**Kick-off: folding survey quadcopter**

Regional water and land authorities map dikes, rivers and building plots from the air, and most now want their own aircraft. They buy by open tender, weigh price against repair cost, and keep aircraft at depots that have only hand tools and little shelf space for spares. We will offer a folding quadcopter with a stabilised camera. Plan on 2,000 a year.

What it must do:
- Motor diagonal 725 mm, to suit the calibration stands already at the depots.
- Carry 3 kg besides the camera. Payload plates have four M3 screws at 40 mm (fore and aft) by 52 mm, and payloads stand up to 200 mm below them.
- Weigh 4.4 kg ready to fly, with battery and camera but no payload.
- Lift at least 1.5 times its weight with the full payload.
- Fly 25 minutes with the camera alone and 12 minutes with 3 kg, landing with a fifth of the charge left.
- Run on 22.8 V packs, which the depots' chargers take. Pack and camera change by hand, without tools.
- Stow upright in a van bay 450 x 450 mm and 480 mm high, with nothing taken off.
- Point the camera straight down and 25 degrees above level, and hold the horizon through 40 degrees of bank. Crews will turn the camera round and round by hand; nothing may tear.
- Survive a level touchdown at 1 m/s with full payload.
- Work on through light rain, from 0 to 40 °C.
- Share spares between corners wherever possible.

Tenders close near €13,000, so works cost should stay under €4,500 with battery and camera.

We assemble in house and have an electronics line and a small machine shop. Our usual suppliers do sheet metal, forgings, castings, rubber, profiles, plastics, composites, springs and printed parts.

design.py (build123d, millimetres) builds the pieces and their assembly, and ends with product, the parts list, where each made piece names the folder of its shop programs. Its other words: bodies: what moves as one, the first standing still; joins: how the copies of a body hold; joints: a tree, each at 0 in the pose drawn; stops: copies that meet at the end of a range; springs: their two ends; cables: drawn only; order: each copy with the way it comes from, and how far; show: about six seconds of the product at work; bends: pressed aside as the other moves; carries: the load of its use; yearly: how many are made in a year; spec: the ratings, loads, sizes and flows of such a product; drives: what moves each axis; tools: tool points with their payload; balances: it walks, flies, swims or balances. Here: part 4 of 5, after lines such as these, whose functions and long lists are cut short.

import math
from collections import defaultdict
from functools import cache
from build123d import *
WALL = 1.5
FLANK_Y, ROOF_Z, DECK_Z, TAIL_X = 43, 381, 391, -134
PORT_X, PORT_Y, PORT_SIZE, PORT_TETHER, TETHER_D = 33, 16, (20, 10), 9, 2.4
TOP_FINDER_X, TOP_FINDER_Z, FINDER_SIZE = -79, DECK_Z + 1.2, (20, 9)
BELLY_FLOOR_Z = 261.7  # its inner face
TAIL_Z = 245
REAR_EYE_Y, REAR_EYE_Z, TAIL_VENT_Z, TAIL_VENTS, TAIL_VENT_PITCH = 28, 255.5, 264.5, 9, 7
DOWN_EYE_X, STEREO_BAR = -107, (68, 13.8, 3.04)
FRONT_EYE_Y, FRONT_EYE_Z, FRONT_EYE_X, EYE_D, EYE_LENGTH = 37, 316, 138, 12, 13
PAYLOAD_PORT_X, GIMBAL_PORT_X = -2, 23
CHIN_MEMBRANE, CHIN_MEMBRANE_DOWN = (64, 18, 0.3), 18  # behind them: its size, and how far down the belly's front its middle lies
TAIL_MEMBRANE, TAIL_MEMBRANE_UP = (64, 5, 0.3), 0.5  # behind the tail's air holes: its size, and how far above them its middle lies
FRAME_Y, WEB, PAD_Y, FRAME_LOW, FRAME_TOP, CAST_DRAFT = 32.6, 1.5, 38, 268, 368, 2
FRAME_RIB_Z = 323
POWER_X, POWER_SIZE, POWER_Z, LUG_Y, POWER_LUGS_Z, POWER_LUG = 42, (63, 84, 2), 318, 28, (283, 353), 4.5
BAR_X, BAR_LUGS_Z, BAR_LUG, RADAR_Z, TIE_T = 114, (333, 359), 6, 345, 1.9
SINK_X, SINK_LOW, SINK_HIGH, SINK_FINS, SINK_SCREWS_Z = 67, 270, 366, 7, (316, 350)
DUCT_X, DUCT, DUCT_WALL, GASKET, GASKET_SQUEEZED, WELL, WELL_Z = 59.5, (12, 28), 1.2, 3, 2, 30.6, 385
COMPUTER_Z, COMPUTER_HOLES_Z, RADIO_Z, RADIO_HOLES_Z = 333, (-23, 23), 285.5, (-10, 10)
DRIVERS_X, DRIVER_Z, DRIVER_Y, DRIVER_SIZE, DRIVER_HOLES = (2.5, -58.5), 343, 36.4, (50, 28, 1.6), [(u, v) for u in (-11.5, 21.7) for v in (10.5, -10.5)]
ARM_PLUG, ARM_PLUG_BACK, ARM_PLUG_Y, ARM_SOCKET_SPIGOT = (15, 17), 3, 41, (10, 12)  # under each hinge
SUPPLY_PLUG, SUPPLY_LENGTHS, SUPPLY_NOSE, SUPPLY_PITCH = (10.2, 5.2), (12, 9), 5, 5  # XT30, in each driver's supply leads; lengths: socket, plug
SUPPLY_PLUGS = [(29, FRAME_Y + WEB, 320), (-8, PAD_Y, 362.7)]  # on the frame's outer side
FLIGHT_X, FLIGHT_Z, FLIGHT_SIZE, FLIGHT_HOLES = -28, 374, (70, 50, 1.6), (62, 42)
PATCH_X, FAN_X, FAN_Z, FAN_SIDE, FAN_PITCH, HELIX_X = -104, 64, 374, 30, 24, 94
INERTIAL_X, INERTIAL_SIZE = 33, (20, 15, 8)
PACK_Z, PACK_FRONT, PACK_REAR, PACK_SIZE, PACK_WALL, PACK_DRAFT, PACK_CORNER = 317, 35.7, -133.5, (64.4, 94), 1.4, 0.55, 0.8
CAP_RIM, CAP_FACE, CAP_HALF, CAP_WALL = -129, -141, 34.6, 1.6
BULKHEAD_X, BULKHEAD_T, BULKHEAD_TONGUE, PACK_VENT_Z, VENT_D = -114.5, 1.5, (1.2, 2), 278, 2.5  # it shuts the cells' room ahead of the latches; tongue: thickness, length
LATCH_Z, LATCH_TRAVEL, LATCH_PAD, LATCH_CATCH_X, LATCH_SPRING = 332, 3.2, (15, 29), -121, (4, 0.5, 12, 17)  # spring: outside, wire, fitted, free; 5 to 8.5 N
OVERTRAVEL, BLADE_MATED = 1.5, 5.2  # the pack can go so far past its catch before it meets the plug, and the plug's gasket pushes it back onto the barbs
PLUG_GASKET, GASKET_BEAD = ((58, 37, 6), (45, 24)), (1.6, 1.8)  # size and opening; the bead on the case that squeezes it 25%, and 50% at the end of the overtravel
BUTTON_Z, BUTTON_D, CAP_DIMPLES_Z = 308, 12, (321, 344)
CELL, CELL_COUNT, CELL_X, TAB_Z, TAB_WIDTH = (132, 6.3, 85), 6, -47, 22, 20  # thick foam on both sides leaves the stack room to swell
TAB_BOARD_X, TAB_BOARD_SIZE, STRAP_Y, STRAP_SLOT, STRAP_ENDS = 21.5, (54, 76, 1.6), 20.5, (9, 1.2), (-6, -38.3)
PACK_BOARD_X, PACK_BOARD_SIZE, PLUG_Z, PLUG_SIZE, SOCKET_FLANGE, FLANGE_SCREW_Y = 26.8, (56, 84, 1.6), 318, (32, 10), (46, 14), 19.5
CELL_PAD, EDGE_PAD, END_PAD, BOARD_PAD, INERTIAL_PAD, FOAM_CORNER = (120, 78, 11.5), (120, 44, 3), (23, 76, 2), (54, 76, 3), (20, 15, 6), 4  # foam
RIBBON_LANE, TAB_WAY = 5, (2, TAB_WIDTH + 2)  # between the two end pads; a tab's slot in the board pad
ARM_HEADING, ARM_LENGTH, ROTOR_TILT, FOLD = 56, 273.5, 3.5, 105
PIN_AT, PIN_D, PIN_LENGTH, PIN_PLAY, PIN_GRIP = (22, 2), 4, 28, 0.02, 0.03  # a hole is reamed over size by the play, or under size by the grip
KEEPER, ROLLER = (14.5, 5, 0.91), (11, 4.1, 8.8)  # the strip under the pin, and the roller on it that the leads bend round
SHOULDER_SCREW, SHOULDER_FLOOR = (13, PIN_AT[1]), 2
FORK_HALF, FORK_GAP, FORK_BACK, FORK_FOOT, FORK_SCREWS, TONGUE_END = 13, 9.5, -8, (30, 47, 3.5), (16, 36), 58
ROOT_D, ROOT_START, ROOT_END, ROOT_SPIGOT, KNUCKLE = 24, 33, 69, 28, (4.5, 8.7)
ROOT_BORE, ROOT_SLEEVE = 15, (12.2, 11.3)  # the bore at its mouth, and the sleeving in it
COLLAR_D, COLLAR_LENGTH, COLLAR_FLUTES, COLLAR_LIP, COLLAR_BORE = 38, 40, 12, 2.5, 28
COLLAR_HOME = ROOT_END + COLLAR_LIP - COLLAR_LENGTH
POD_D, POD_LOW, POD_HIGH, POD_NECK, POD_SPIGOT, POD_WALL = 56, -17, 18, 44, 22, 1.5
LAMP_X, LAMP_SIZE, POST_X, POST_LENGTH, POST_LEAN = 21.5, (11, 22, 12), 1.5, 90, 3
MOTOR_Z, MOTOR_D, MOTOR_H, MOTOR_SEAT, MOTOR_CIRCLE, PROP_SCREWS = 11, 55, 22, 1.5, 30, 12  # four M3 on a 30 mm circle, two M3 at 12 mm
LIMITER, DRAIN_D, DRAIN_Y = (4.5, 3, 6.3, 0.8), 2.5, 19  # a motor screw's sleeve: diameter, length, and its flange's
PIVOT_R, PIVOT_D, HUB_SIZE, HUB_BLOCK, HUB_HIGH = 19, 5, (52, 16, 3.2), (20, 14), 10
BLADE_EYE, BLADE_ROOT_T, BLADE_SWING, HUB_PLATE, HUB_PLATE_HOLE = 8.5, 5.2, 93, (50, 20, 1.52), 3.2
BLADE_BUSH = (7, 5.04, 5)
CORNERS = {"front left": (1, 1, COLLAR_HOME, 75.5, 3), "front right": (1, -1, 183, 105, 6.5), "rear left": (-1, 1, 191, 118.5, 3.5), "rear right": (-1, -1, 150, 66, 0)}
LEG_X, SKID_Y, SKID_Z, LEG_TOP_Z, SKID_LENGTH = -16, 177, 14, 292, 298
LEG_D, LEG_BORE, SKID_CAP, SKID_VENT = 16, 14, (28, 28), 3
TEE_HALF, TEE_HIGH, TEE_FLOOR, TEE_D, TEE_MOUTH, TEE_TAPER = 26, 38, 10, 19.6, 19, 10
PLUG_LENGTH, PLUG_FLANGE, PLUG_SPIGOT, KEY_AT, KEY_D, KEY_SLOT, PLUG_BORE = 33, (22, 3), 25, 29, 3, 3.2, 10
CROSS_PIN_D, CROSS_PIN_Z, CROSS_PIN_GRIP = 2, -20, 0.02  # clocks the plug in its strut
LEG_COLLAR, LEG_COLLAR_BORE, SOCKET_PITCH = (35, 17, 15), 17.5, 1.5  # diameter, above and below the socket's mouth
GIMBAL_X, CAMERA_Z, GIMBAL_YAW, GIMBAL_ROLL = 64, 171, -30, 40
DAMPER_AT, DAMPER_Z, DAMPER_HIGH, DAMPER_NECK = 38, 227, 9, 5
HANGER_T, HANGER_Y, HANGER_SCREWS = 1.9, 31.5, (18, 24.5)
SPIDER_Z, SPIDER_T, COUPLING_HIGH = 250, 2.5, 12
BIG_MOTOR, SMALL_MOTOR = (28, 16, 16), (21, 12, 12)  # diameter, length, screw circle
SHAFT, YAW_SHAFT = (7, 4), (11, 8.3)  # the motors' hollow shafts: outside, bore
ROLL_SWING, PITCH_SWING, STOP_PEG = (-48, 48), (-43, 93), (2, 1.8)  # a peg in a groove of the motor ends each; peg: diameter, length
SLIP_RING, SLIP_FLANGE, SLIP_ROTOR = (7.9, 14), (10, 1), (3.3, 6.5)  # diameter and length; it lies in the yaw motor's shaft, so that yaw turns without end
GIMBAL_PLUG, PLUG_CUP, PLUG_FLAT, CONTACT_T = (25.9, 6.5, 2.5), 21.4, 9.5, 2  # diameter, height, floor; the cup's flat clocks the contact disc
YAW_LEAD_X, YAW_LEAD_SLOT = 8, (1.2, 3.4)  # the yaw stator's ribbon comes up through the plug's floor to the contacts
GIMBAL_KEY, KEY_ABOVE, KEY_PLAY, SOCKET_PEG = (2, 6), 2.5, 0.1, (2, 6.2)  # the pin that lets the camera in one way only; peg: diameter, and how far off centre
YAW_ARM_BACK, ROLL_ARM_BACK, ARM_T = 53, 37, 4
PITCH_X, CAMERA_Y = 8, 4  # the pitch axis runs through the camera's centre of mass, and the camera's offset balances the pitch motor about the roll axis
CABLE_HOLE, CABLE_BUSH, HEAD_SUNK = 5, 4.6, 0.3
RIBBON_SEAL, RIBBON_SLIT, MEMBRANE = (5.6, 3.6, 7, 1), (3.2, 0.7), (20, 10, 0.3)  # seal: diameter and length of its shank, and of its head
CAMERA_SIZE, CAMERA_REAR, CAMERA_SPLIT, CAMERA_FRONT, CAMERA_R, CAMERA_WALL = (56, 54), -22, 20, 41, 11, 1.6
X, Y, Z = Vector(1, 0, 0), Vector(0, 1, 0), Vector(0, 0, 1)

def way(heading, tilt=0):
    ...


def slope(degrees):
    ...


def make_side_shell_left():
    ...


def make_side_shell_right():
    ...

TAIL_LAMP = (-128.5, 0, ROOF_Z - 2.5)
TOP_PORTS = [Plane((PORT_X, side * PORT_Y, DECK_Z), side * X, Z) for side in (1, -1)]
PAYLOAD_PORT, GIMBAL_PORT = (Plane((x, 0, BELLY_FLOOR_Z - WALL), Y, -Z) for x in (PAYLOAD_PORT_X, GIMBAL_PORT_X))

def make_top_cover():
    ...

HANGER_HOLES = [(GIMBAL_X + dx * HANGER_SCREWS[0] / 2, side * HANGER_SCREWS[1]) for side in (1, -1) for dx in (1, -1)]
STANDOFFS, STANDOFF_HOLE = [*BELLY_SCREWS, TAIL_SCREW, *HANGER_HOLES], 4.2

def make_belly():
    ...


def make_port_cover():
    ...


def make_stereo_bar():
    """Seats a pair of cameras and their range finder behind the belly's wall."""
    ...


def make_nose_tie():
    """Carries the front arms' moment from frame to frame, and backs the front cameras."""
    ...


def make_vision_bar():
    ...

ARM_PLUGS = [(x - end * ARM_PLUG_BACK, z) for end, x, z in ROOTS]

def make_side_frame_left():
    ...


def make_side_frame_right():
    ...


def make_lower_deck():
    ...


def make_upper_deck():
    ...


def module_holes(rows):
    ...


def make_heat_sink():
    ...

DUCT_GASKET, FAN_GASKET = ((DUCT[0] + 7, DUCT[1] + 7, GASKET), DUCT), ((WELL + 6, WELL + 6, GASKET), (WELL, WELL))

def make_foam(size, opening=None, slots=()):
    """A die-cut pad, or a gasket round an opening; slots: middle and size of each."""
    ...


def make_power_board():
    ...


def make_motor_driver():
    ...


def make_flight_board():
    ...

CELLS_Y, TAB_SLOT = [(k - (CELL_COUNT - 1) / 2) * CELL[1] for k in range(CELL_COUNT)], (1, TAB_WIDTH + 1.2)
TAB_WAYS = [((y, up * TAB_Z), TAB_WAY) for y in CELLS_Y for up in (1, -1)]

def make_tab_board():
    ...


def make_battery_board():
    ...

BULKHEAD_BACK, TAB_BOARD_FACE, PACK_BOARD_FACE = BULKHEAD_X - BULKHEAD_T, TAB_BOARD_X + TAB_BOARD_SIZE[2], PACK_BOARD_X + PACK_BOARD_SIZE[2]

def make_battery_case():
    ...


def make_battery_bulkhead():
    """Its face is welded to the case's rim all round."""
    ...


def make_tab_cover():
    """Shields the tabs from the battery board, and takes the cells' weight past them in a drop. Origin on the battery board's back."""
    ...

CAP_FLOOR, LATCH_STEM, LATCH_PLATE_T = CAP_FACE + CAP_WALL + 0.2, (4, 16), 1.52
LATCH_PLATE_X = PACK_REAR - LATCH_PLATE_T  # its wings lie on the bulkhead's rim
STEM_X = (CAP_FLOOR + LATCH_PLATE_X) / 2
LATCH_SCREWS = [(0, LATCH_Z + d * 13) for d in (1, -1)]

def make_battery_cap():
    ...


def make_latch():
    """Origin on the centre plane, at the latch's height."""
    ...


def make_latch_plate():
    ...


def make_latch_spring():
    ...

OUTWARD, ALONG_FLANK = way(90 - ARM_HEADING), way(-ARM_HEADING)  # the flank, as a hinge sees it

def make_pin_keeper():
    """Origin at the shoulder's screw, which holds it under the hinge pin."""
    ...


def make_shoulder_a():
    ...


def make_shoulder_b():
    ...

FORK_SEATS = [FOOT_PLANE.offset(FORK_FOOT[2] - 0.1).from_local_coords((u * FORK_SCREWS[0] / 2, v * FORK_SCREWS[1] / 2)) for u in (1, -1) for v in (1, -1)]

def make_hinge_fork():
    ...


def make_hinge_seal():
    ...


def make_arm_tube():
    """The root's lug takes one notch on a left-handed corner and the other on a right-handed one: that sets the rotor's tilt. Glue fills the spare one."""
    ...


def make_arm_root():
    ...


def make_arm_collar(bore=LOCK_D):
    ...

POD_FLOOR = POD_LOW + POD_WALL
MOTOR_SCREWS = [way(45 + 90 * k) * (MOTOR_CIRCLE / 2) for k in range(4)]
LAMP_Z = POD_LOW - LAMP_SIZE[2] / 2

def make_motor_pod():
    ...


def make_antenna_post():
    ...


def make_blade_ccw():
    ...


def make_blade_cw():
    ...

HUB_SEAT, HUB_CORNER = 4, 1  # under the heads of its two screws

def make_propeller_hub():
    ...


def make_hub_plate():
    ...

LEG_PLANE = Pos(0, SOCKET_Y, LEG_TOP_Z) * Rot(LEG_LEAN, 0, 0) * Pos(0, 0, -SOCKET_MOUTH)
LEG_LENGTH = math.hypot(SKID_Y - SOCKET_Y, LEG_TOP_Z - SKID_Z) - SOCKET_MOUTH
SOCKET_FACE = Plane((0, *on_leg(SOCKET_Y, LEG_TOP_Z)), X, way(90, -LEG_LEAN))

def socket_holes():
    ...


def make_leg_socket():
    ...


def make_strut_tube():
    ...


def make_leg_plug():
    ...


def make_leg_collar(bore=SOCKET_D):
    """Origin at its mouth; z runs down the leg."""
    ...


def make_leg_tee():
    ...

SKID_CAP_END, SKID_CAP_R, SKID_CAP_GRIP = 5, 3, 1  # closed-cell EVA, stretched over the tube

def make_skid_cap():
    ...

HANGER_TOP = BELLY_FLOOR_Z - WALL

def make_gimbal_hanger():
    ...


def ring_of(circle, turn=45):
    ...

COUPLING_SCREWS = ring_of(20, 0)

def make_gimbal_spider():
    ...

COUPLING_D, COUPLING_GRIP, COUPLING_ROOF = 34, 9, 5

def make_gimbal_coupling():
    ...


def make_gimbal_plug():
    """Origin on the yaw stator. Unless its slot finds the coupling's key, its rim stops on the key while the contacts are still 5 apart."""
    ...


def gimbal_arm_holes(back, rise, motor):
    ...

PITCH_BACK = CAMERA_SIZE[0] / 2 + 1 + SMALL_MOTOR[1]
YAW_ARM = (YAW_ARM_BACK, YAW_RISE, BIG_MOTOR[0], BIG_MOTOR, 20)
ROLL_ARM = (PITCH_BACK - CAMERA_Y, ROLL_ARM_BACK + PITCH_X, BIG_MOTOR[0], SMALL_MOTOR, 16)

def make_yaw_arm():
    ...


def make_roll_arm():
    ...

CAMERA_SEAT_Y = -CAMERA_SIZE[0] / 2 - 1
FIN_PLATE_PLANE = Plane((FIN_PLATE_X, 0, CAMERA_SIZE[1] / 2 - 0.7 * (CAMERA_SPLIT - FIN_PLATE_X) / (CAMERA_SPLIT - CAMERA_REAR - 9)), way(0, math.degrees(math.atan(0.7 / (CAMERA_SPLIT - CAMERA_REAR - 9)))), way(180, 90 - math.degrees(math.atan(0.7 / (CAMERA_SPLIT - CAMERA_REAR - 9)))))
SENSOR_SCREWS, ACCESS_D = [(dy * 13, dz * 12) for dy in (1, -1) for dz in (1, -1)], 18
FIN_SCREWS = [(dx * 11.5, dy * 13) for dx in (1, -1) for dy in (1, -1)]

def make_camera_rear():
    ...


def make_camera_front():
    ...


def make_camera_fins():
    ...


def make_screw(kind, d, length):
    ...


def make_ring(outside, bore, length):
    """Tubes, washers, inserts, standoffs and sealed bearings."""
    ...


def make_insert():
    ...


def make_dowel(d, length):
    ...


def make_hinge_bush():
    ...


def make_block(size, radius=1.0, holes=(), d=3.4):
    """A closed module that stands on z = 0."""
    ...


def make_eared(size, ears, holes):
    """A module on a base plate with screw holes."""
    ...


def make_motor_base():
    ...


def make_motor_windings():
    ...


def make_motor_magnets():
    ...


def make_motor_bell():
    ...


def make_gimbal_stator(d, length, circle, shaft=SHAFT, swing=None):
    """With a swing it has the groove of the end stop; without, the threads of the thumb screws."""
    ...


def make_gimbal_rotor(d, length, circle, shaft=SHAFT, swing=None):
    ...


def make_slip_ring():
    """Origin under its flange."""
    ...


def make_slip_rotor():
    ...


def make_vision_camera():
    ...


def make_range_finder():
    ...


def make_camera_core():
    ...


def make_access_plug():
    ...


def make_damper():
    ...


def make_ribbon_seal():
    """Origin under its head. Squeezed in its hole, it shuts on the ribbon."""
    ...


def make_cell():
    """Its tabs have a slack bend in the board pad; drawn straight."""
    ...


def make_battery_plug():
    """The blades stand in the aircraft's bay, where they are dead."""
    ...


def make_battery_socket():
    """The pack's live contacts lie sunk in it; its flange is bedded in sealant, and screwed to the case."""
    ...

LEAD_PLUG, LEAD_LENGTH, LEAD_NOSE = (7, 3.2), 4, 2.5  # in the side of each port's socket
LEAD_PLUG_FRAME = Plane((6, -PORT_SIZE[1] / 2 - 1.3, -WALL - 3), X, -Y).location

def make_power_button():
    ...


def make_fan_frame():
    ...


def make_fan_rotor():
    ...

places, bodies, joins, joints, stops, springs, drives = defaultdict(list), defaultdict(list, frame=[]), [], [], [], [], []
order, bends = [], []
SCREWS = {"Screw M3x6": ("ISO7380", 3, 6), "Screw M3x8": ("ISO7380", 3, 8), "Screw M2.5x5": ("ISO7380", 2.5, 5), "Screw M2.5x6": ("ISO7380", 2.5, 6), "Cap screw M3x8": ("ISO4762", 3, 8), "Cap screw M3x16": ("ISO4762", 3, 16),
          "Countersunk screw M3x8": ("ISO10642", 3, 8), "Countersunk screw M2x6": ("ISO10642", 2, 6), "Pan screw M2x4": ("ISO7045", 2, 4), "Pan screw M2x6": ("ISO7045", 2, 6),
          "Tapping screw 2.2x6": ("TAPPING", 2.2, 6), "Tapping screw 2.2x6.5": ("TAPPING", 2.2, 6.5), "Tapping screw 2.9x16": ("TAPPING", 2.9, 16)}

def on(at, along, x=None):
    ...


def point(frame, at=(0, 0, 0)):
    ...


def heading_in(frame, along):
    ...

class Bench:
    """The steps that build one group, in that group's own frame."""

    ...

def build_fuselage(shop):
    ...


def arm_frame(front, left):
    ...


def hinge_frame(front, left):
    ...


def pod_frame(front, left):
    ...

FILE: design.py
TUBE_LENGTH = ARM_LENGTH - POD_NECK - ROOT_END
COLLAR_OUT = ARM_LENGTH - POD_NECK - COLLAR_LENGTH + 6  # its lip meets the pod's neck


def stowed(corner):
    """Before an arm folds, its collar is undone and its blades are laid back along it."""
    front, left, collar_at, phase, lag = CORNERS[corner]
    skew = 25 if front > 0 else 3
    return {f"{corner} collar.slide": COLLAR_OUT - collar_at, f"{corner} rotor": 90 + skew * front * left - phase, f"{corner} blade 1": 90 - lag, f"{corner} blade 2": lag - 90}

def build_arm(corner, front, left, collar_at, phase, lag):
    hand, arm, rotor = front * left, f"{corner} arm", f"{corner} rotor"
    base, hinge = Bench(frame=arm_frame(front, left), steps=order), Bench(frame=hinge_frame(front, left), steps=order)
    fork = hinge.fit("Hinge fork", come=OUTWARD)
    hinge.screw("Countersunk screw M3x8", FORK_SEATS, OUTWARD)
    base.fit("Shoulder A" if hand > 0 else "Shoulder B", come=X, travel=80)
    (x, z), socket = ARM_PLUGS[front < 0], f"Arm socket-{2 * (left < 0) + (front < 0) + 1}"
    # The arm is held beside its shoulder while its plug goes in
    plug = Bench().copy("Arm plug", on((x, left * ARM_PLUG_Y, z), left * Y, front * X))
    order.append({"put": [plug], "path": [[0, left * 5, 0], [60 * v for v in heading_in(hinge.frame, X)]]})
    joins.append([plug, socket, "press"])
    limb = Bench(arm, hinge.frame)
    root = limb.fit("Arm root")
    for up in (1, -1):
        limb.fit("Hinge bush", on((*PIN_AT, up * KNUCKLE[1]), up * Z), up * Z, 8, press=root)
    limb.fit("Root cable bush", on(X * ROOT_START, X), X, 70, glue=root)
    head = Bench(arm, pod_frame(front, left), limb.steps)
    tube = head.fit("Arm tube", on(X * (ROOT_END - ARM_LENGTH), X, Y), X, 35, glue=root)
    collar = limb.fit("Arm collar", on(X * collar_at, X), X, ARM_LENGTH - collar_at, f"{corner} collar")
    pod = head.fit("Motor pod", come=X, glue=tube)
    for at in MOTOR_SCREWS:  # the motor's screws clamp metal on metal
        head.fit("Limiter", Pos(at + Z * (MOTOR_Z - LIMITER[1])), -Z, 30, press=pod)
    head.fit("Navigation lamp", on((LAMP_X + 0.7, 0, LAMP_Z - 0.3), X, Y), X, 10, glue=pod)
    seat = Pos(0, 0, MOTOR_Z)
    stator = [head.copy(piece, seat) for piece in ("Motor windings", "Motor base")] + [head.copy("Motor bearing", seat * Pos(0, 0, z)) for z in (3, 14.5)]
    bell = [head.copy(piece, seat * Rot(0, 0, phase), rotor) for piece in ("Motor bell", "Motor magnets")]
    head.step(stator + bell, Z)
    head.screw("Cap screw M3x8", [at + Z * (MOTOR_Z - LIMITER[1] - LIMITER[3]) for at in MOTOR_SCREWS], -Z)
    if front > 0:
        head.fit("Link aerial", on((POST_X, 0, POD_FLOOR), -Z), -Z, 10, glue=pod)
        head.fit("Antenna post", Pos(POST_X, 0, POD_LOW), -Z, 85, glue=pod)
    hinge.take(arm, limb, X, 60)
    hinge.fit("Cable roller", Pos(*PIN_AT, -ROLLER[2] / 2), way(FOLD), 35, arm)  # captive on the pin, between the root's knuckles
    base.fit("Hinge pin", on((PIN_AT[0], hand * PIN_AT[1], FORK_HALF), -Z), -Z, 40)  # slides in by hand, up to the shoulder's rib
    under = Vector(SHOULDER_SCREW[0], hand * SHOULDER_SCREW[1], -FORK_HALF - SHOULDER_FLOOR - KEEPER[2])
    base.fit("Pin keeper", Pos(under), -Z, 15)
    base.screw("Screw M2.5x6", [under], -Z)
    behind = corner.replace("front", "rear")  # the rear arm folds first
    ready = stowed(corner) | ({**stowed(behind), f"{behind} fold": FOLD} if front > 0 else {})
    hinge.joint(f"{corner} fold", "hinge", "frame", arm, PIN_AT, Z, range=[0, FOLD], after=ready)
    # The collar slides and turns freely on the tube, but its last five turns home are a screw on M30 x 3, which draws root and tongue together
    base.joint(f"{corner} collar", "turn-slide", arm, f"{corner} collar", X * collar_at, X, range=[COLLAR_HOME - collar_at, COLLAR_OUT - collar_at])
    stops.extend({"joint": f"{corner} fold", "at": at, "between": [root, fork]} for at in (0, FOLD))
    stops.extend({"joint": f"{corner} collar.slide", "at": at - collar_at, "between": [collar, other]} for at, other in ((COLLAR_HOME, root), (COLLAR_OUT, pod)))
    head.joint(rotor, "hinge", arm, rotor, Z * MOTOR_Z, Z)
    drives.append({"joint": rotor, "by": [stator[0], bell[0]], "rated": 0.45, "peak": 0.75, "speed": 34800})  # 5800 rpm: 34 N of thrust for 0.73 N m
    spin = Bench(rotor, head.frame * Pos(0, 0, MOTOR_Z + MOTOR_H + MOTOR_SEAT) * Rot(0, 0, phase), order)
    hub = spin.fit("Propeller hub", come=Z, travel=10)
    spin.screw("Cap screw M3x8", [(end * PROP_SCREWS / 2, 0, HUB_SEAT) for end in (1, -1)], Z)
    for number, end in ((1, 1), (2, -1)):
        name, pivot = f"{corner} blade {number}", Pos(end * PIVOT_R, 0, HUB_SIZE[2])
        spin.fit("Blade washer", pivot, Z, 10)
        wing = Bench(name, spin.frame * pivot * Pos(0, 0, 1 + BLADE_ROOT_T / 2) * Rot(0, 0, 90 - 90 * end + end * lag))
        blade = wing.fit("Blade CW" if hand > 0 else "Blade CCW")
        wing.fit("Blade bush", Pos(0, 0, -BLADE_BUSH[2] / 2), Z, 8, press=blade)
        spin.take(name, wing, Z, 10)
        spring = spin.fit("Wave washer", pivot * Pos(0, 0, 1 + BLADE_ROOT_T), Z, 10)
        swing = [limit - end * lag for limit in (-BLADE_SWING, BLADE_SWING)]
        spin.joint(name, "hinge", rotor, name, pivot.position, Z, range=swing, holds_by=[spring, blade])
        stops.extend({"joint": name, "at": at, "between": [blade, hub]} for at in swing)
    spin.fit("Hub plate", Pos(0, 0, HUB_HIGH), Z, 10)
    spin.screw("Screw M3x8", [(end * PIVOT_R, 0, HUB_HIGH + HUB_PLATE[2]) for end in (1, -1)], Z)


STRUT_LENGTH = LEG_LENGTH - PLUG_FLANGE[1] - TEE_FLOOR
SKID_TUBE = SKID_LENGTH - 2 * SKID_CAP_END


def build_leg(name, turn):
    frame = Pos(LEG_X, 0, 0) * Rot(0, 0, turn) * LEG_PLANE
    shop, mount, leg = Bench(frame=frame, steps=order), Bench(frame=frame), Bench(frame=frame)
    socket = mount.fit("Leg socket")
    mount.fit("Key pin", on((-12, 0, KEY_AT), X), X, 30, press=socket)
    shop.take(f"{name} socket", mount, SOCKET_FACE.z_dir, 30)
    shop.screw("Screw M3x8", [h["at"] for h in socket_holes()[:4]], SOCKET_FACE.z_dir)
    tee = leg.fit("Leg tee", Pos(0, 0, -LEG_LENGTH))
    skid = leg.fit("Skid tube", on((-SKID_TUBE / 2, 0, -LEG_LENGTH), X), X, SKID_TUBE / 2 + TEE_HALF + 5, glue=tee)
    for end in (1, -1):
        leg.fit("Skid cap", on((end * (SKID_LENGTH / 2 - SKID_CAP[1]), 0, -LEG_LENGTH), end * X), end * X, press=skid)
    strut = leg.fit("Strut tube", Pos(0, 0, TEE_FLOOR - LEG_LENGTH), Z, 35, glue=tee)
    leg.fit("Leg collar", on(Z * LEG_COLLAR[1], -Z), Z)
    plug = leg.fit("Leg plug", come=Z, travel=50, glue=strut)
    leg.fit("Cross pin", on((-LEG_D / 2, 0, CROSS_PIN_Z), X), X, 20, press=plug)
    shop.take(f"{name} leg", leg, -Z, 45)


YAW_FRAME = Pos(GIMBAL_X, 0, CAMERA_Z) * Rot(0, 0, GIMBAL_YAW)
ROLL_FRAME = YAW_FRAME * Rot(GIMBAL_ROLL, 0, 0)
CAMERA_FRAME = ROLL_FRAME * Pos(0, CAMERA_Y, 0)
ROLL_ARM_FRAME = ROLL_FRAME * on((PITCH_X, 0, 0), -X, Y)


def gimbal_motor(bench, size, at, fixed, moving, name):
    pair = [bench.copy(f"{size} gimbal stator", at, fixed), bench.copy(f"{size} gimbal rotor", at * Rot(0, 0, GIMBAL_YAW * (name == "gimbal yaw") * -1 + GIMBAL_ROLL * (name == "gimbal roll")), moving)]
    bench.step(pair)
    drives.append({"joint": name, "by": pair, "speed": 100} | ({"rated": 0.014, "peak": 0.025} if size == "Small" else {"rated": 0.04, "peak": 0.07}))  # direct drive; peak at the motor's full 0.7 or 1 A
    return pair


def build_gimbal(shop):
    mount = Bench(frame=Pos(GIMBAL_X, 0, 0))
    spider = mount.fit("Gimbal spider")
    mount.fit("Ribbon seal", on(Z * (SPIDER_Z + SPIDER_T), Z, Y), Z, 8, press=spider)
    coupling = mount.fit("Gimbal coupling", Pos(0, 0, SPIDER_Z), -Z, 10)  # bedded in sealant: the air channel drips on the spider
    mount.fit("Gimbal key", on((0, COUPLING_D / 2, SPIDER_Z - COUPLING_HIGH + KEY_ABOVE), -Y), Y, 10, press=coupling)
    mount.fit("Gimbal socket", Pos(0, 0, SPIDER_Z - COUPLING_ROOF), -Z, 25, glue=coupling)
    mount.screw("Screw M2.5x5", [at + Z * (SPIDER_Z + SPIDER_T) for at in COUPLING_SCREWS], Z)
    for side in (1, -1):
        dampers = [mount.fit("Damper", Pos(end * DAMPER_AT, side * DAMPER_AT, DAMPER_Z), -Z, 10, snap=spider) for end in (1, -1)]
        mount.fit("Gimbal hanger", Rot(0, 0, 90 - 90 * side), -Z, 5, snap=dampers)
    shop.take("gimbal mount", mount, -Z, 20)
    shop.screw("Screw M3x8", [(x, y, HANGER_TOP - HANGER_T) for x, y in HANGER_HOLES], -Z)
    shop.fit("Port plug", GIMBAL_PORT.location, -Z, 9, press="Port socket-2")
    camera = Bench("camera", CAMERA_FRAME)
    pitch_motor = gimbal_motor(camera, "Small", on((PITCH_X, -PITCH_BACK, 0), Y, X), "roll arm", "camera", "gimbal pitch")
    rear = camera.fit("Camera rear", come=Y, travel=10)
    camera.screw("Pan screw M2x6", [(PITCH_X + at.X, -CAMERA_SIZE[0] / 2 + CAMERA_WALL + 0.46 - (PITCH_X + at.X) * 0.02, at.Y) for at in ring_of(SMALL_MOTOR[2])], Y)
    camera.fit("Cable bush", on((PITCH_X, CAMERA_SEAT_Y, 0), Y), Y, 8, glue=rear)
    camera.fit("Camera core", come=X, travel=60)
    camera.screw("Pan screw M2x6", [(CAMERA_REAR, y, z) for y, z in SENSOR_SCREWS], -X)
    camera.fit("Camera front", come=X, travel=20, glue=rear)
    camera.fit("Access plug", on((PITCH_X, CAMERA_SIZE[0] / 2, 0), Y), Y, 8, glue=rear)
    camera.fit("Camera fins", FIN_PLATE_PLANE.location, Z, 8)
    camera.screw("Pan screw M2x4", [FIN_PLATE_PLANE.from_local_coords((*at, 1)) for at in FIN_SCREWS], FIN_PLATE_PLANE.z_dir)
    roll = Bench("roll arm", YAW_FRAME)
    roll_motor = gimbal_motor(roll, "Roll", on((-YAW_ARM_BACK, 0, 0), X, Y), "yaw arm", "roll arm", "gimbal roll")
    yaw = Bench()
    foot = Vector(GIMBAL_X, 0, SPIDER_Z - COUPLING_HIGH)
    floor = foot + Z * GIMBAL_PLUG[2]
    gimbal_motor(yaw, "Large", on(foot, -Z, X), "frame", "yaw arm", "gimbal yaw")
    plug = yaw.fit("Gimbal plug", Pos(foot), Z, 8)
    yaw.screw("Countersunk screw M2x6", [floor + at - Z * HEAD_SUNK for at in ring_of(BIG_MOTOR[2])], Z)
    arms = [(Bench("roll arm", ROLL_ARM_FRAME, roll.steps), "Roll arm", ROLL_ARM, "camera", camera), (Bench("yaw arm", YAW_FRAME, yaw.steps), "Yaw arm", YAW_ARM, "roll", roll)]
    for bench, piece, (back, rise, _, motor, _), name, carried in arms:
        seats = [h["at"] for h in gimbal_arm_holes(back, rise, motor)]
        yoke = bench.fit(piece, come=-Z, travel=10)
        bush = bench.fit("Cable bush", Pos(0, 0, rise - CABLE_BUSH), -Z, 8, glue=yoke)
        bench.screw("Countersunk screw M2x6", [at + Z * HEAD_SUNK for at in seats[:4]], -Z)
        bench.take(name, carried, X, 14)
        bench.screw("Countersunk screw M2x6", seats[4:8], -X)
    ring = [yaw.copy(piece, Pos(floor - Z * SLIP_FLANGE[1]), body) for piece, body in (("Slip ring", "frame"), ("Slip ring rotor", "yaw arm"))]
    yaw.step(ring, Z, 30)
    joins.extend([[ring[0], plug, "glue"], [ring[1], bush, "glue"]])  # the yaw arm's soft bush turns the rotor, and puts no side load on it
    yaw.fit("Gimbal contacts", Pos(floor), Z, 8, glue=plug)
    shop.take("gimbal", yaw, -Z, 20)
    for end in (1, -1):  # the camera is changed without a tool: it goes in one way only, and its contacts meet as it is pushed home
        shop.fit("Thumb screw", on((GIMBAL_X + end * COUPLING_D / 2, 0, SPIDER_Z - COUPLING_HIGH - 5), end * X), end * X, 9)
    shop.joint("gimbal yaw", "hinge", "frame", "yaw arm", YAW_FRAME.position, Z, range=[-150 - GIMBAL_YAW, 150 - GIMBAL_YAW])
    rolls, pitches = [end - GIMBAL_ROLL for end in ROLL_SWING], [-end for end in PITCH_SWING[::-1]]
    roll.joint("gimbal roll", "hinge", "yaw arm", "roll arm", (0, 0, 0), X, range=rolls)
    camera.joint("gimbal pitch", "hinge", "roll arm", "camera", (PITCH_X, 0, 0), -Y, range=pitches)
    stops.extend({"joint": name, "at": at, "between": pair[::-1]} for name, ends, pair in (("gimbal roll", rolls, roll_motor), ("gimbal pitch", pitches, pitch_motor)) for at in ends)


def build_battery(shop):
    pack, stack, lid = Bench("battery"), Bench("battery"), Bench("battery")
    case = pack.fit("Battery case")
    cells = []
    for y in CELLS_Y:
        cells.append(stack.fit("Cell", Pos(CELL_X, y, PACK_Z), Y if cells else None, 10, glue=cells[-1:]))
    for side, cell in ((-1, cells[0]), (1, cells[-1])):
        joins.append([stack.fit("Cell pad", on((CELL_X, side * CELL_COUNT * CELL[1] / 2, PACK_Z), side * Y, X), side * Y, 10, glue=cell), case, "glue"])
    for up in (1, -1):
        joins.append([stack.fit("Edge pad", on((CELL_X, 0, PACK_Z + up * CELL[2] / 2), up * Z, X), up * Z, 10, glue=cells[2]), case, "glue"])
    # Lengthwise the stack lies on foam over its whole face: behind on the bulkhead, ahead on tab board, tab cover, battery board and the case's ribs
    for side in (1, -1):
        stack.fit("End pad", on((CELL_X - CELL[0] / 2, side * (END_PAD[0] + RIBBON_LANE) / 2, PACK_Z), -X, Y), -X, 15, glue=cells[3 + side])
    stack.fit("Board pad", on((CELL_X + CELL[0] / 2, 0, PACK_Z), X, Y), X, 10, glue=cells[2])
    tabs = stack.fit("Tab board", on((TAB_BOARD_X, 0, PACK_Z), X, Y), X, 10, solder=cells)  # every tab stands through its slot, and is soldered on the open face
    guard, seat = Bench("battery"), on((PACK_BOARD_X, 0, PACK_Z), X, Y)
    cover = stack.fit("Tab cover", seat, X, 10, glue=tabs)
    board = guard.fit("Battery board", seat, glue=cover)
    socket = guard.fit("Battery socket", seat * Pos(0, PLUG_Z - PACK_Z, PACK_BOARD_SIZE[2]), X, 10, solder=board, glue=case)
    stack.take("battery board", guard, X, 10)
    pack.take("cells", stack, -X, 180)
    pack.screw("Pan screw M2x6", [(PACK_FRONT, side * FLANGE_SCREW_Y, PLUG_Z) for side in (1, -1)], X)
    wall = Bench("battery")
    bulkhead = wall.fit("Battery bulkhead", weld=case)  # by ultrasound, all round
    wall.fit("Ribbon seal", on((BULKHEAD_X - RIBBON_SEAL[1], 0, BUTTON_Z), -X, Y), -X, 10, press=bulkhead)
    wall.fit("Vent membrane", on((BULKHEAD_BACK, 0, PACK_VENT_Z), -X, Y), -X, 20, glue=bulkhead)
    pack.take("bulkhead", wall, -X, 10)
    cap = lid.fit("Battery cap")
    lid.fit("Power button", on((CAP_FACE, 0, BUTTON_Z), -X), -X, 20, glue=cap)
    for side, name in ((1, "left latch"), (-1, "right latch")):
        latch = lid.fit("Latch", Pos(0, 0, LATCH_Z) * Rot(90 - 90 * side, 0, 0), X, 20, name)
        spring = lid.fit("Latch spring", on((STEM_X, side, LATCH_Z), side * Y), X, 10)
        shop.joint(name, "slide", "battery", name, (STEM_X, side * 20, LATCH_Z), -side * Y, range=[0, LATCH_TRAVEL])
        stops.extend({"joint": name, "at": at, "between": [latch, cap]} for at in (0, LATCH_TRAVEL))
        springs.append({"copy": spring, "from": ["battery", [STEM_X, side, LATCH_Z]], "to": [name, [STEM_X, side * (1 + LATCH_SPRING[2]), LATCH_Z]]})
    lid.fit("Latch plate", on((LATCH_PLATE_X, 0, LATCH_Z), X, Y), X, 25)
    lid.screw("Tapping screw 2.2x6", [(LATCH_PLATE_X + LATCH_PLATE_T, y, z) for y, z in LATCH_SCREWS], X)
    pack.take("cap", lid, -X, 30)
    joins.append([cap, bulkhead, "weld"])  # by ultrasound
    shop.take("battery", pack, -X, 190)
    shop.joint("battery", "slide", "frame", "battery", (TAIL_X, 0, PACK_Z), -X, range=[-OVERTRAVEL, 180], comes_out=True, holds_by=["Latch-1", "Side frame left-1"], after={"left latch": LATCH_TRAVEL, "right latch": LATCH_TRAVEL})
    stops.append({"joint": "battery", "at": -OVERTRAVEL, "between": [socket, "Battery plug-1"]})
    bends.append(["Plug gasket-1", case])


line = Bench(steps=order)
build_fuselage(line)
build_leg("left", 0)
build_leg("right", 180)
for corner, setting in CORNERS.items():
    build_arm(corner, *setting)
build_gimbal(line)
build_battery(line)


def copies(piece, shape):
    return [at * shape for at in places[piece]]


def screws(piece):
    return copies(piece, make_screw(*SCREWS[piece]))


# Supply. Pack: six cells in series, 22.8 V, 10 Ah; 18 A in hover, 37 A with 3 kg, 102 A peak -> tab board (thermistor) -> two copper straps and a balance ribbon
#   -> battery board (three 50 A fuses side by side, cell monitor, 90 mA bleed for each cell, shunt, cut-off transistors, isolated data line) -> sunk socket -> blades on the power board.
#   The power button (ribbon to the battery board) wakes the monitor, and opens the cut-off transistors: that stops every drive. Each driver also stops when its command times out, or its bridge is hot.
#   22.8 V, 4 A in hover and 24 A peak each: power board -> XT30 plug and socket -> four motor drivers, two 16 AWG PTFE leads each -> arm socket and plug -> three 16 AWG phase leads (27 A peak) -> motor (sensorless, no brake).
#   12 V, 5 A, of which 4.4 A at most are drawn: power board -> image computer with its sensors, 1.2 A; power board -> lead plug -> gimbal port -> contacts in the coupling
#     -> a short ribbon to the yaw motor's stator, and through the slip ring to roll motor, pitch motor and camera core; 3.2 A in all. The motors have encoder and driver built in, and no brake.
#   22.8 V, 3 A behind a 4 A fuse: power board -> lead plugs -> payload port in the belly, and accessory port on top. The other port on top is the computer's service port.
#   12 V, 1 A: power board -> flight board -> the fan behind a resistor and a resetting fuse, and all five lamps behind another such pair. The flight board makes 5 V for radio, inertial module, both satellite receivers and the upward range finder, and its own 3.3 V.
#   Signals: flight board -> one four-core lead to each driver (command, telemetry, lamp, ground); image computer <- ribbons from six vision cameras, two range finders, the radar and four ports; radio -> coax through the arm plugs to each link aerial.
cables = []
LANE_Y, PAD_TOP = 39.6, DRIVER_Y + DRIVER_SIZE[2] + 1.1  # the gap between frame and side shell; a lead's centre on a driver
UNDER_SEAL = 39.05  # the same gap, behind a hinge's seal
SLACK_R, SLACK_STEP = 5, 13.3
# On a motor driver. Its plus land lies on the centre line, with a minus land each side, so that it is wired alike either way up
PHASE_PADS, SUPPLY_PAD, MINUS_PITCH, LAMP_PAD, COMMAND_PAD = [(19, -6), (19, 0), (19, 6)], (-21.5, 0), 4.6, (16, 11.5), (-3, 11.5)
POWER_PADS = [(20, -5), (20, -0.5), (20, 4.5), (20, 9)]  # on each side of the power board: plus and minus of the front driver, then of the rear one
FLIGHT_FEED, COMPUTER_FEED, GIMBAL_FEED, PORT_FEED = (20, 27), (-19, -22), (-19, -29), (21, -24)  # its other outlets
FLIGHT_FRONT = {"helix": -14, "computer": -6, "radio": 2, "fan": 9, "supply": 15}  # plugs along the flight board's edges: y
FLIGHT_REAR, FLIGHT_SIDE_X, FLIGHT_INERTIAL_X = {"patch": -8.2, "finder": 0, "lamp": 14}, 23, 7
PACK_PLUGS, BALANCE_Z = {"button": 18, "balance": 0}, 35.8  # along the top of the battery board, and of the tab board
PACK_PLUGS_Z, PLUG_MOUTH = 37.4, 2.6  # they stand in from the battery board's edge, so that their ribbons have room to turn under the case's wall


def lay(d, finish, *corners):
    """A cable through (body, point) corners, with bends of three diameters' radius and a little more."""
    points, through = [Vector(p) for _, p in corners], []
    ways = [(b - a).normalized() for a, b in zip(points, points[1:])]
    mark = lambda body, at, along: through.append([body, [round(v, 2) for v in at], [round(v, 3) for v in along]])
    mark(corners[0][0], points[0], ways[0])
    for (body, _), at, before, after in zip(corners[1:], points[1:], ways, ways[1:]):
        reach = 3.2 * d * slope(before.get_angle(after) / 2)
        if reach > 0.3 * d:
            mark(body, at - before * reach, before)
            mark(body, at + after * reach, after)
        else:
            mark(body, at, (before + after).normalized())
    mark(corners[-1][0], points[-1], ways[-1])
    cables.append({"d": d, "finish": f"{finish} plastic", "through": through})


def fixed(*points, side=1):
    return [("frame", (x, side * y, z)) for x, y, z in points]


def carried(body, frame, *points):
    return [(body, point(frame, p)) for p in points]


def wire_arm(corner, front, left):
    arm, pod = f"{corner} arm", pod_frame(front, left)
    hinge, hand = arm_frame(front, left), front * left
    x, (socket_x, root_z) = DRIVERS_X[front < 0], ARM_PLUGS[front < 0]
    tail_x = socket_x - front * ARM_PLUG[0] / 2

    def through_hinge(out, z):
        """From the arm's plug, round the roller, and out along the tube; out: how far from the roller's rim."""
        y, start = PIN_AT[1] - ROLLER[0] / 2 - out, OUTWARD * (ARM_PLUG_Y + 4.5 - FLANK_Y) + ALONG_FLANK * out
        return carried("frame", hinge, (start.X, hand * start.Y, z), (PIN_AT[0] - 7, hand * y, z)) + carried(arm, hinge, (PIN_AT[0] + 3, hand * y, z), *((s, hand * (y + 2.8), z) for s in (ROOT_START + 1, ROOT_END + ROOT_SPIGOT + 2)))

    def slack(y, z):
        """The leads lie in two loose turns in the tube, and pay out 12 to 15 mm when the arm folds."""
        turns = [way(120 * k) * SLACK_R for k in range(7)]
        return carried(arm, pod, *((ROOT_END + ROOT_SPIGOT - ARM_LENGTH + SLACK_STEP * (k + 1), y + p.X, z + p.Y) for k, p in enumerate(turns)), (-70, y, z))

    for k, ((u, v), colour) in enumerate(zip(PHASE_PADS, ("red", "black", "white"))):
        dz, start = 2.4 * (k - 1) * front, (x + front * u, PAD_TOP, DRIVER_Z + v)
        lane = [(x + 32, LANE_Y, DRIVER_Z + v), (x + 54, UNDER_SEAL, root_z + dz)] if front > 0 else [(tail_x + 8.5 + 2.6 * k, UNDER_SEAL, z) for z in (FRAME_RIB_Z, root_z - dz * front)]
        lay(2.2, colour, *fixed(start, *lane, (tail_x, UNDER_SEAL, lane[-1][2]), side=left))
        lay(2.2, colour, *through_hinge(1.1, dz), *slack(2.4 * (k - 1), 0), *carried(arm, pod, (-19, 2.4 * (k - 1), 0), (-19, 2.4 * (k - 1), MOTOR_Z + 6)))
    start = (x + front * LAMP_PAD[0], PAD_TOP - 0.4, DRIVER_Z + front * LAMP_PAD[1])
    lane = [(x + 22, 40.3, start[2]), (x + 54, UNDER_SEAL, root_z + 5)] if front > 0 else [(tail_x + 16, UNDER_SEAL, z) for z in (FRAME_RIB_Z, root_z - 5)]
    lay(1.2, "yellow", *fixed(start, *lane, (tail_x, UNDER_SEAL, lane[-1][2]), side=left))
    lay(1.2, "yellow", *through_hinge(2.9, 0.8), *slack(0, -3), *carried(arm, pod, (LAMP_X, 0, -3), (LAMP_X, 0, LAMP_Z)))
    if front > 0:
        lay(1.1, "grey", *fixed((SINK_X + 7, 12, RADIO_Z + 11), (socket_x, 12, RADIO_Z + 11), (socket_x, 12, root_z), (socket_x, FRAME_Y + 0.2, root_z), side=left))
        lay(1.1, "grey", *through_hinge(2.9, -0.8), *slack(1.5, -3), *carried(arm, pod, (POST_X, 1.5, -3), (POST_X, 1.5, POD_FLOOR)))
    land_x, face = x + front * SUPPLY_PAD[0], POWER_X + POWER_SIZE[2]
    mouth, seat, middle = SUPPLY_PLUGS[front < 0]
    tail, grip, axis = mouth - SUPPLY_LENGTHS[0], mouth + SUPPLY_LENGTHS[1], seat + SUPPLY_PLUG[1] / 2
    for k, colour in enumerate(("red", "black")):
        y, z = POWER_PADS[2 * (front < 0) + k]
        start, z, down, pole = (land_x, PAD_TOP, DRIVER_Z - front * k * MINUS_PITCH), POWER_Z + z, land_x - 3 * (1 - k), middle + front * (k - 0.5) * SUPPLY_PITCH
        if front > 0:  # under its driver to the connector, and in through the frame's window
            run = FRAME_RIB_Z + 1.5 + 2.5 * k
            to_socket = [(down, LANE_Y, start[2] - 4), (down, LANE_Y, run), (-8, LANE_Y, run), (5, LANE_Y, pole), (tail - 4, axis, pole)]
            from_plug = [(grip + 3, axis, pole), (face + 7.5, axis, z + 2), (face + 7.5, y, z)]
        else:  # over the mast to the connector, along the upper deck, and down through it
            run, drop = FRAME_TOP + 5.8 - 2.4 * k, face + 3 + 2.4 * k
            to_socket = [(down, axis, start[2] + 5), (down, axis, pole)]
            from_plug = [(grip + 4 + k, axis, pole), (grip + 15 + k, 40.3, run), (26 + k, 40.3, run), (drop, 26.5, run + 2), (drop, 26.5, z + 20), (drop, y, z + 5)]
        lay(2.2, colour, *fixed(start, *to_socket, (tail, axis, pole), side=left))
        lay(2.2, colour, *fixed((grip, axis, pole), *from_plug, (face, y, z), side=left))
    x += front * COMMAND_PAD[0]
    lay(1.4, "blue", *fixed((x, PAD_TOP, DRIVER_Z + COMMAND_PAD[1]), (x - 3, 44.4, DRIVER_Z + COMMAND_PAD[1] + 1.5), (x - 3, 44.4, 376.2), (FLIGHT_X + front * FLIGHT_SIDE_X, FLIGHT_SIZE[1] / 2 - 1, 376.5), side=left))

def wire_sensors():
    under, board, edge, nose = BELLY_FLOOR_Z + 2.3, FLIGHT_Z + FLIGHT_SIZE[2] + 0.7, FLIGHT_SIZE[0] / 2 - 2, SINK_X + 11
    home = lambda x, y: [(x, y, under), (nose + 2.5, y, under), (nose + 2.5, y, COMPUTER_Z - 22), (nose, y, COMPUTER_Z - 22)]  # along the belly's floor, between air channel and bosses, to the computer
    for side in (1, -1):
        lay(0.5, "orange", *fixed((TAIL_X + EYE_LENGTH, REAR_EYE_Y, REAR_EYE_Z), (-117, REAR_EYE_Y, REAR_EYE_Z), (-117, REAR_EYE_Y, under), *home(-97, 19.6), side=side))
        lay(0.5, "orange", *fixed((DOWN_EYE_X, REAR_EYE_Y - 4, TAIL_Z + EYE_LENGTH - 0.2), (DOWN_EYE_X, 20, under), *home(-97, 18.6), side=side))
        y = FRONT_EYE_Y - 2.2
        lay(0.5, "orange", *fixed((FRONT_EYE_X - 2 - EYE_LENGTH, y, FRONT_EYE_Z), (103, y, FRONT_EYE_Z), (103, 18, FRONT_EYE_Z), (nose, 18, FRONT_EYE_Z), side=side))
    lay(0.5, "orange", *fixed((TAIL_X + 10.4, 4, REAR_EYE_Z), (-118, 4, REAR_EYE_Z), (-118, 4, under), *home(-97, 17.6)))
    lay(0.5, "orange", *fixed((DOWN_EYE_X, -4, TAIL_Z + 10), (DOWN_EYE_X, -4, under), *home(-97, -17.6)))
    lay(0.5, "orange", *fixed((BAR_X + 2, 0, RADAR_Z), (nose, 0, RADAR_Z)))
    lay(0.5, "orange", *fixed((TOP_FINDER_X, 0, TOP_FINDER_Z - 10), (TOP_FINDER_X, 0, 380), (-73, 0, 380), (-66, 4, 386), (-24, 4, 386), (-24, 4, 382.5), (-66, 0, 382.5), (-66, 0, board), (FLIGHT_X - edge, FLIGHT_REAR["finder"], board)))
    lay(1.2, "yellow", *fixed((TAIL_LAMP[0], 6, TAIL_LAMP[2] - 0.2), (TAIL_LAMP[0], 6, 373), (-119, 17, 373), (-119, 30, 373), (-104, 30, 373), (-104, 17, 373), (-90, 17, 373), (-90, 31, 373), (-72, 31, 373), (-72, FLIGHT_REAR["lamp"], board + 0.6), (FLIGHT_X - edge, FLIGHT_REAR["lamp"], board + 0.6)))
    lay(1.2, "blue", *fixed((PATCH_X + 12.5, FLIGHT_REAR["patch"], board), (FLIGHT_X - edge, FLIGHT_REAR["patch"], board)))
    x, z = FLIGHT_X + FLIGHT_INERTIAL_X, board + 5.5
    lay(0.5, "orange", *fixed((x, 1 - FLIGHT_SIZE[1] / 2, board), (x, -28, board), (x, -28, z), (x, 0, z), (INERTIAL_X - INERTIAL_SIZE[0] / 2, 0, z)))
    plug = lambda name: [(FLIGHT_X + edge, FLIGHT_FRONT[name], board + 0.3), (FLIGHT_X + edge + 6, FLIGHT_FRONT[name], board + 0.3)]
    down = lambda x, y, z: [(x, y, 376), (x, y, z + 14), (x, y + 4, z)]  # through the deck's front cable way
    lay(1.2, "blue", *fixed(*plug("helix"), (24, -20, 379.5), (HELIX_X - 12, -20, 379.5), (HELIX_X - 6, -8, 379.5)))
    lay(0.5, "orange", *fixed(*plug("computer"), (22, -23, 376), *down(84, -23, COMPUTER_Z + 18), (nose, -19, COMPUTER_Z + 18)))
    lay(1.2, "blue", *fixed(*plug("radio"), (19, -12, 373), (26, -21, 373), (76, -21, 373), *down(88, -26, RADIO_Z + 12), (SINK_X + 7, -15, RADIO_Z + 12)))
    lay(0.5, "orange", *fixed((nose, -4, COMPUTER_Z - 22), (nose + 3, -4, COMPUTER_Z - 22), (nose + 3, -4, RADIO_Z), (SINK_X + 7, -4, RADIO_Z)))  # computer to radio
    lay(1.2, "red", *fixed(*plug("fan"), (28, 10, 378), (44, 10, 379), (FAN_X - 19, 6, WELL_Z - 1.3), (FAN_X - FAN_SIDE / 2, 6, WELL_Z - 1.3)))
    outlet = lambda at, off: [(POWER_X + POWER_SIZE[2] + out, at[0], POWER_Z + at[1]) for out in (0, off)]
    lay(1.4, "red", *fixed(*outlet(FLIGHT_FEED, 5), (POWER_X + 7, 22.8, 362), (POWER_X + 7, 22.8, 379), (24, 17, 379), *plug("supply")[::-1]))
    y, z = COMPUTER_FEED[0] - 3, (FRAME_LOW + SINK_LOW) / 2  # under the heat sink, and up to the computer's plug
    lay(1.4, "red", *fixed(*outlet(COMPUTER_FEED, 6), (POWER_X + 8, y, z), (SINK_X + 9, y, z), (SINK_X + 9, y, COMPUTER_Z - 25)))
    # The ports: their supply, and their data ribbons to the computer. Each lies in a loop, so that the belly comes 60 off and the cover 90 before it is unplugged
    back = lambda port, aside, out: [tuple(point(port.location * LEAD_PLUG_FRAME, (aside, 0, LEAD_LENGTH + off))) for off in (0, out)]
    drop, lane = lambda y: [(POWER_X + 5, y, FRAME_LOW + 8), (POWER_X + 2.5, y, FRAME_LOW + 2), (POWER_X + 2.5, y, lane)], BELLY_FLOOR_Z + 0.9  # they lie on the belly, under the ribbons and clear of the deck's edge
    lay(1.4, "red", *fixed(*outlet(GIMBAL_FEED, 5), *drop(-7), (35, -7, lane), (35, -29, lane), (18, -29, lane), (18, -15, lane), (8, -15, lane), *back(GIMBAL_PORT, -1.5, 4.7)[::-1]))
    lay(1.4, "red", *fixed(*outlet(PORT_FEED, 5), *drop(8), (34, 15, lane), (-26, 15, lane), *back(PAYLOAD_PORT, -1.5, 14)[::-1]))
    z = DECK_Z - WALL - 3
    lay(1.4, "red", *fixed(*outlet(PORT_FEED, 7), (POWER_X + 14, 21, 310), (POWER_X + 14, 21, 355), (POWER_X + 1.5, 23, 365), (POWER_X + 1.5, 23, 380.5), (-4, 21, 381), (-4, 1, z), *back(TOP_PORTS[0], -1.5, 4.7)[::-1]))
    for port, y in ((PAYLOAD_PORT, -16.6), (GIMBAL_PORT, 16.6)):
        start = back(port, 1.5, 2.5)
        lay(0.5, "orange", *fixed(*start, *home(start[1][0], y)))
    for port, side in zip(TOP_PORTS, (1, -1)):
        start = back(port, 1.5, 2.5)
        lay(0.5, "orange", *fixed(*start), *fixed((2, abs(start[1][1]), z + 1), (2, 25, z), (PORT_X + 14, 25, 382), (86, 25, 382), (86, 25, COMPUTER_Z + 21), (nose, 22, COMPUTER_Z + 21), side=side))


def wire_battery():
    inside = lambda *points: [("battery", p) for p in points]
    top, y, back, front = PACK_Z + CELL[2] / 2 + 1.1, EDGE_PAD[1] / 2 + 1.5, TAB_BOARD_FACE, PACK_BOARD_FACE + 1.5
    over = lambda y: [(front, y, top), (front, y, PACK_Z + PACK_PLUGS_Z + PLUG_MOUTH)]  # over the battery board's edge, into its plug
    lane = (BULKHEAD_X + CELL_X - CELL[0] / 2) / 2  # through the bulkhead's seal, and up between the end pads
    lay(0.5, "orange", *inside((CAP_FACE + 14, 0, BUTTON_Z), (lane, 0, BUTTON_Z), (lane, 0, top - 3.6), (lane, y, top - 3.6), (lane, y, top), (back - 6, y, top), *over(PACK_PLUGS["button"])))
    y, middle = PACK_PLUGS["balance"], (back + PACK_BOARD_X) / 2
    lay(0.5, "orange", *inside((back, y, PACK_Z + BALANCE_Z), (middle, y, PACK_Z + BALANCE_Z), (middle, y, top), *over(y)))
    high, low = (PACK_Z + z for z in STRAP_ENDS)
    for side, colour in ((-1, "red"), (1, "black")):  # sleeved copper braid 8 wide, drawn by its thickness
        y = side * STRAP_Y
        lay(0.8, colour, *inside((back, y, high), (middle, y, high - 2), (middle, y, low + 2), (PACK_BOARD_X, y, low)))


def along_gimbal_arm(body, frame, back, rise, seat, motor, width, start=0.0):
    """A ribbon from the hollow shaft over an arm's seat, along its inner face, to the motor in its cup."""
    x, z, bend = -back + ARM_T + 2, rise - ARM_T - 1, min(20, rise - motor[0] / 2 - 1) - 5
    corner = [(x + bend * (1 - math.sin(a)), 0, z - bend * (1 - math.cos(a))) for a in (0, math.pi / 6, math.pi / 3, math.pi / 2)]
    return carried(body, frame, (0, 0, rise - start), (0, 0, z), *corner, (x, 0, motor[0] / 2))


for corner, (front, left, *_) in CORNERS.items():
    wire_arm(corner, front, left)
wire_sensors()
wire_battery()
# The gimbal's leads are two ribbons 3 wide, one on the other: heavy copper for supply and return, and motor bus with video pairs; drawn by their thickness
# They end on each side of the yaw slip ring. In the roll and pitch shafts they are slit into strands 0.5 wide, which twist freely as far as the motors' stops
RIBBONS, plug_z = 0.6, BELLY_FLOOR_Z - WALL - 4
lay(RIBBONS, "orange", *fixed((GIMBAL_PORT_X + PORT_SIZE[1] / 2, 0, plug_z), (GIMBAL_X, 0, plug_z), (GIMBAL_X, 0, SPIDER_Z - COUPLING_ROOF + 3)))
lay(RIBBONS, "orange", *along_gimbal_arm("yaw arm", YAW_FRAME, *YAW_ARM, SLIP_FLANGE[1] + SLIP_RING[1] + SLIP_ROTOR[1] - GIMBAL_PLUG[2] - BIG_MOTOR[1]))
lay(RIBBONS, "orange", *carried("yaw arm", YAW_FRAME, (0.6 - YAW_ARM_BACK, 0, 0)), *along_gimbal_arm("roll arm", ROLL_ARM_FRAME, *ROLL_ARM))
lay(RIBBONS, "orange", *carried("roll arm", CAMERA_FRAME, (PITCH_X, 0.6 - PITCH_BACK, 0)), *carried("camera", CAMERA_FRAME, (PITCH_X, -21.5, 0)))
lay(RIBBONS, "orange", *fixed(*((GIMBAL_X + YAW_LEAD_X, 0, SPIDER_Z - COUPLING_HIGH + up) for up in (GIMBAL_PLUG[2], 0))))  # from the contacts to the yaw stator


if __name__ == "__main__":
    assembly = Compound(children=[
        *copies("Side shell left", make_side_shell_left()),  # Side shell left
        *copies("Side shell right", make_side_shell_right()),  # Side shell right
        *copies("Top cover", make_top_cover()),  # Top cover
        *copies("Belly", make_belly()),  # Belly
        *copies("Port cover", make_port_cover()),  # Port cover
        *copies("Vision bar", make_vision_bar()),  # Vision bar
        *copies("Side frame left", make_side_frame_left()),  # Side frame left
        *copies("Side frame right", make_side_frame_right()),  # Side frame right
        *copies("Lower deck", make_lower_deck()),  # Lower deck
        *copies("Upper deck", make_upper_deck()),  # Upper deck
        *copies("Heat sink", make_heat_sink()),  # Heat sink
        *copies("Power board", make_power_board()),  # Power board
        *copies("Motor driver", make_motor_driver()),  # Motor driver
        *copies("Flight board", make_flight_board()),  # Flight board
        *copies("Battery board", make_battery_board()),  # Battery board
        *copies("Battery case", make_battery_case()),  # Battery case
        *copies("Battery bulkhead", make_battery_bulkhead()),  # Battery bulkhead
        *copies("Tab cover", make_tab_cover()),  # Tab cover
        *copies("Battery cap", make_battery_cap()),  # Battery cap
        *copies("Latch", make_latch()),  # Latch
        *copies("Latch plate", make_latch_plate()),  # Latch plate
        *copies("Latch spring", make_latch_spring()),  # Latch spring
        *copies("Tab board", make_tab_board()),  # Tab board
        *copies("Cell pad", make_foam(CELL_PAD)),  # Cell pad
        *copies("Edge pad", make_foam(EDGE_PAD)),  # Edge pad
        *copies("End pad", make_foam(END_PAD)),  # End pad
        *copies("Board pad", make_foam(BOARD_PAD, slots=TAB_WAYS)),  # Board pad
        *copies("Inertial pad", make_foam(INERTIAL_PAD)),  # Inertial pad
        *copies("Duct gasket", make_foam(*DUCT_GASKET)),  # Duct gasket
        *copies("Fan gasket", make_foam(*FAN_GASKET)),  # Fan gasket
        *copies("Plug gasket", make_foam(*PLUG_GASKET)),  # Plug gasket
        *copies("Hinge seal", make_hinge_seal()),  # Hinge seal
        *copies("Nose tie", make_nose_tie()),  # Nose tie
        *copies("Stereo bar", make_stereo_bar()),  # Stereo bar
        *copies("Pin keeper", make_pin_keeper()),  # Pin keeper
        *copies("Shoulder A", make_shoulder_a()),  # Shoulder A
        *copies("Shoulder B", make_shoulder_b()),  # Shoulder B
        *copies("Hinge fork", make_hinge_fork()),  # Hinge fork
        *copies("Arm root", make_arm_root()),  # Arm root
        *copies("Arm collar", make_arm_collar()),  # Arm collar
        *copies("Motor pod", make_motor_pod()),  # Motor pod
        *copies("Antenna post", make_antenna_post()),  # Antenna post
        *copies("Blade CCW", make_blade_ccw()),  # Blade CCW
        *copies("Blade CW", make_blade_cw()),  # Blade CW
        *copies("Propeller hub", make_propeller_hub()),  # Propeller hub
        *copies("Hub plate", make_hub_plate()),  # Hub plate
        *copies("Leg socket", make_leg_socket()),  # Leg socket
        *copies("Leg plug", make_leg_plug()),  # Leg plug
        *copies("Leg collar", make_leg_collar()),  # Leg collar
        *copies("Leg tee", make_leg_tee()),  # Leg tee
        *copies("Skid cap", make_skid_cap()),  # Skid cap
        *copies("Gimbal hanger", make_gimbal_hanger()),  # Gimbal hanger
        *copies("Gimbal spider", make_gimbal_spider()),  # Gimbal spider
        *copies("Gimbal coupling", make_gimbal_coupling()),  # Gimbal coupling
        *copies("Gimbal plug", make_gimbal_plug()),  # Gimbal plug
        *copies("Yaw arm", make_yaw_arm()),  # Yaw arm
        *copies("Roll arm", make_roll_arm()),  # Roll arm
        *copies("Camera rear", make_camera_rear()),  # Camera rear
        *copies("Camera front", make_camera_front()),  # Camera front
        *copies("Camera fins", make_camera_fins()),  # Camera fins
        *copies("Motor base", make_motor_base()),  # Motor base
        *copies("Motor windings", make_motor_windings()),  # Motor windings
        *copies("Motor magnets", make_motor_magnets()),  # Motor magnets
        *copies("Motor bell", make_motor_bell()),  # Motor bell
        *copies("Hinge bush", make_hinge_bush()),  # Hinge bush
        *copies("Insert", make_insert()),  # Insert
        *copies("Vision camera", make_vision_camera()),  # Vision camera
        *copies("Range finder", make_range_finder()),  # Range finder
        *copies("Camera core", make_camera_core()),  # Camera core
        *copies("Access plug", make_access_plug()),  # Access plug
        *copies("Damper", make_damper()),  # Damper
        *copies("Cell", make_cell()),  # Cell
        *copies("Battery plug", make_battery_plug()),  # Battery plug
        *copies("Battery socket", make_battery_socket()),  # Battery socket
        *copies("Power button", make_power_button()),  # Power button
        *copies("Fan frame", make_fan_frame()),  # Fan frame
        *copies("Fan rotor", make_fan_rotor()),  # Fan rotor
        *copies("Motor bearing", make_ring(9, 4, 4)),  # Motor bearing
        *copies("Arm tube", make_arm_tube()),  # Arm tube
        *copies("Strut tube", make_strut_tube()),  # Strut tube
        *copies("Skid tube", make_ring(LEG_D, LEG_BORE, SKID_TUBE)),  # Skid tube
        *copies("Cable bush", make_ring(CABLE_HOLE - 0.1, 3.4, CABLE_BUSH)),  # Cable bush
        *copies("Ribbon seal", make_ribbon_seal()),  # Ribbon seal
        *copies("Vent membrane", make_block(MEMBRANE, 2)),  # Vent membrane
        *copies("Chin membrane", make_block(CHIN_MEMBRANE, 2)),  # Chin membrane
        *copies("Tail membrane", make_block(TAIL_MEMBRANE, 2)),  # Tail membrane
        *copies("Root cable bush", make_ring(*ROOT_SLEEVE, ROOT_END + ROOT_SPIGOT + 1 - ROOT_START)),  # Root cable bush
        *copies("Hinge pin", make_dowel(PIN_D, PIN_LENGTH)),  # Hinge pin
        *copies("Key pin", make_dowel(KEY_D, 24)),  # Key pin
        *copies("Blade washer", make_ring(10, 5.3, 1)),  # Blade washer
        *copies("Wave washer", make_ring(10, 5.3, HUB_HIGH - HUB_SIZE[2] - 1 - BLADE_ROOT_T)),  # Wave washer
        *copies("Standoff", make_ring(STANDOFF_HOLE, 3, 6)),  # Standoff
        *copies("Large gimbal stator", make_gimbal_stator(*BIG_MOTOR, YAW_SHAFT)),  # Large gimbal stator
        *copies("Large gimbal rotor", make_gimbal_rotor(*BIG_MOTOR, YAW_SHAFT)),  # Large gimbal rotor
        *copies("Roll gimbal stator", make_gimbal_stator(*BIG_MOTOR, swing=ROLL_SWING)),  # Roll gimbal stator
        *copies("Roll gimbal rotor", make_gimbal_rotor(*BIG_MOTOR, swing=ROLL_SWING)),  # Roll gimbal rotor
        *copies("Small gimbal stator", make_gimbal_stator(*SMALL_MOTOR, swing=PITCH_SWING)),  # Small gimbal stator
        *copies("Small gimbal rotor", make_gimbal_rotor(*SMALL_MOTOR, swing=PITCH_SWING)),  # Small gimbal rotor
        *copies("Slip ring", make_slip_ring()),  # Slip ring
        *copies("Slip ring rotor", make_slip_rotor()),  # Slip ring rotor
        *copies("Gimbal key", make_dowel(*GIMBAL_KEY)),  # Gimbal key
        *copies("Image computer", make_eared((50, 50, 11), (64, 54, 1.5), module_holes(COMPUTER_HOLES_Z))),  # Image computer
        *copies("Radar", make_block((42, 32, 5), 3)),  # Radar
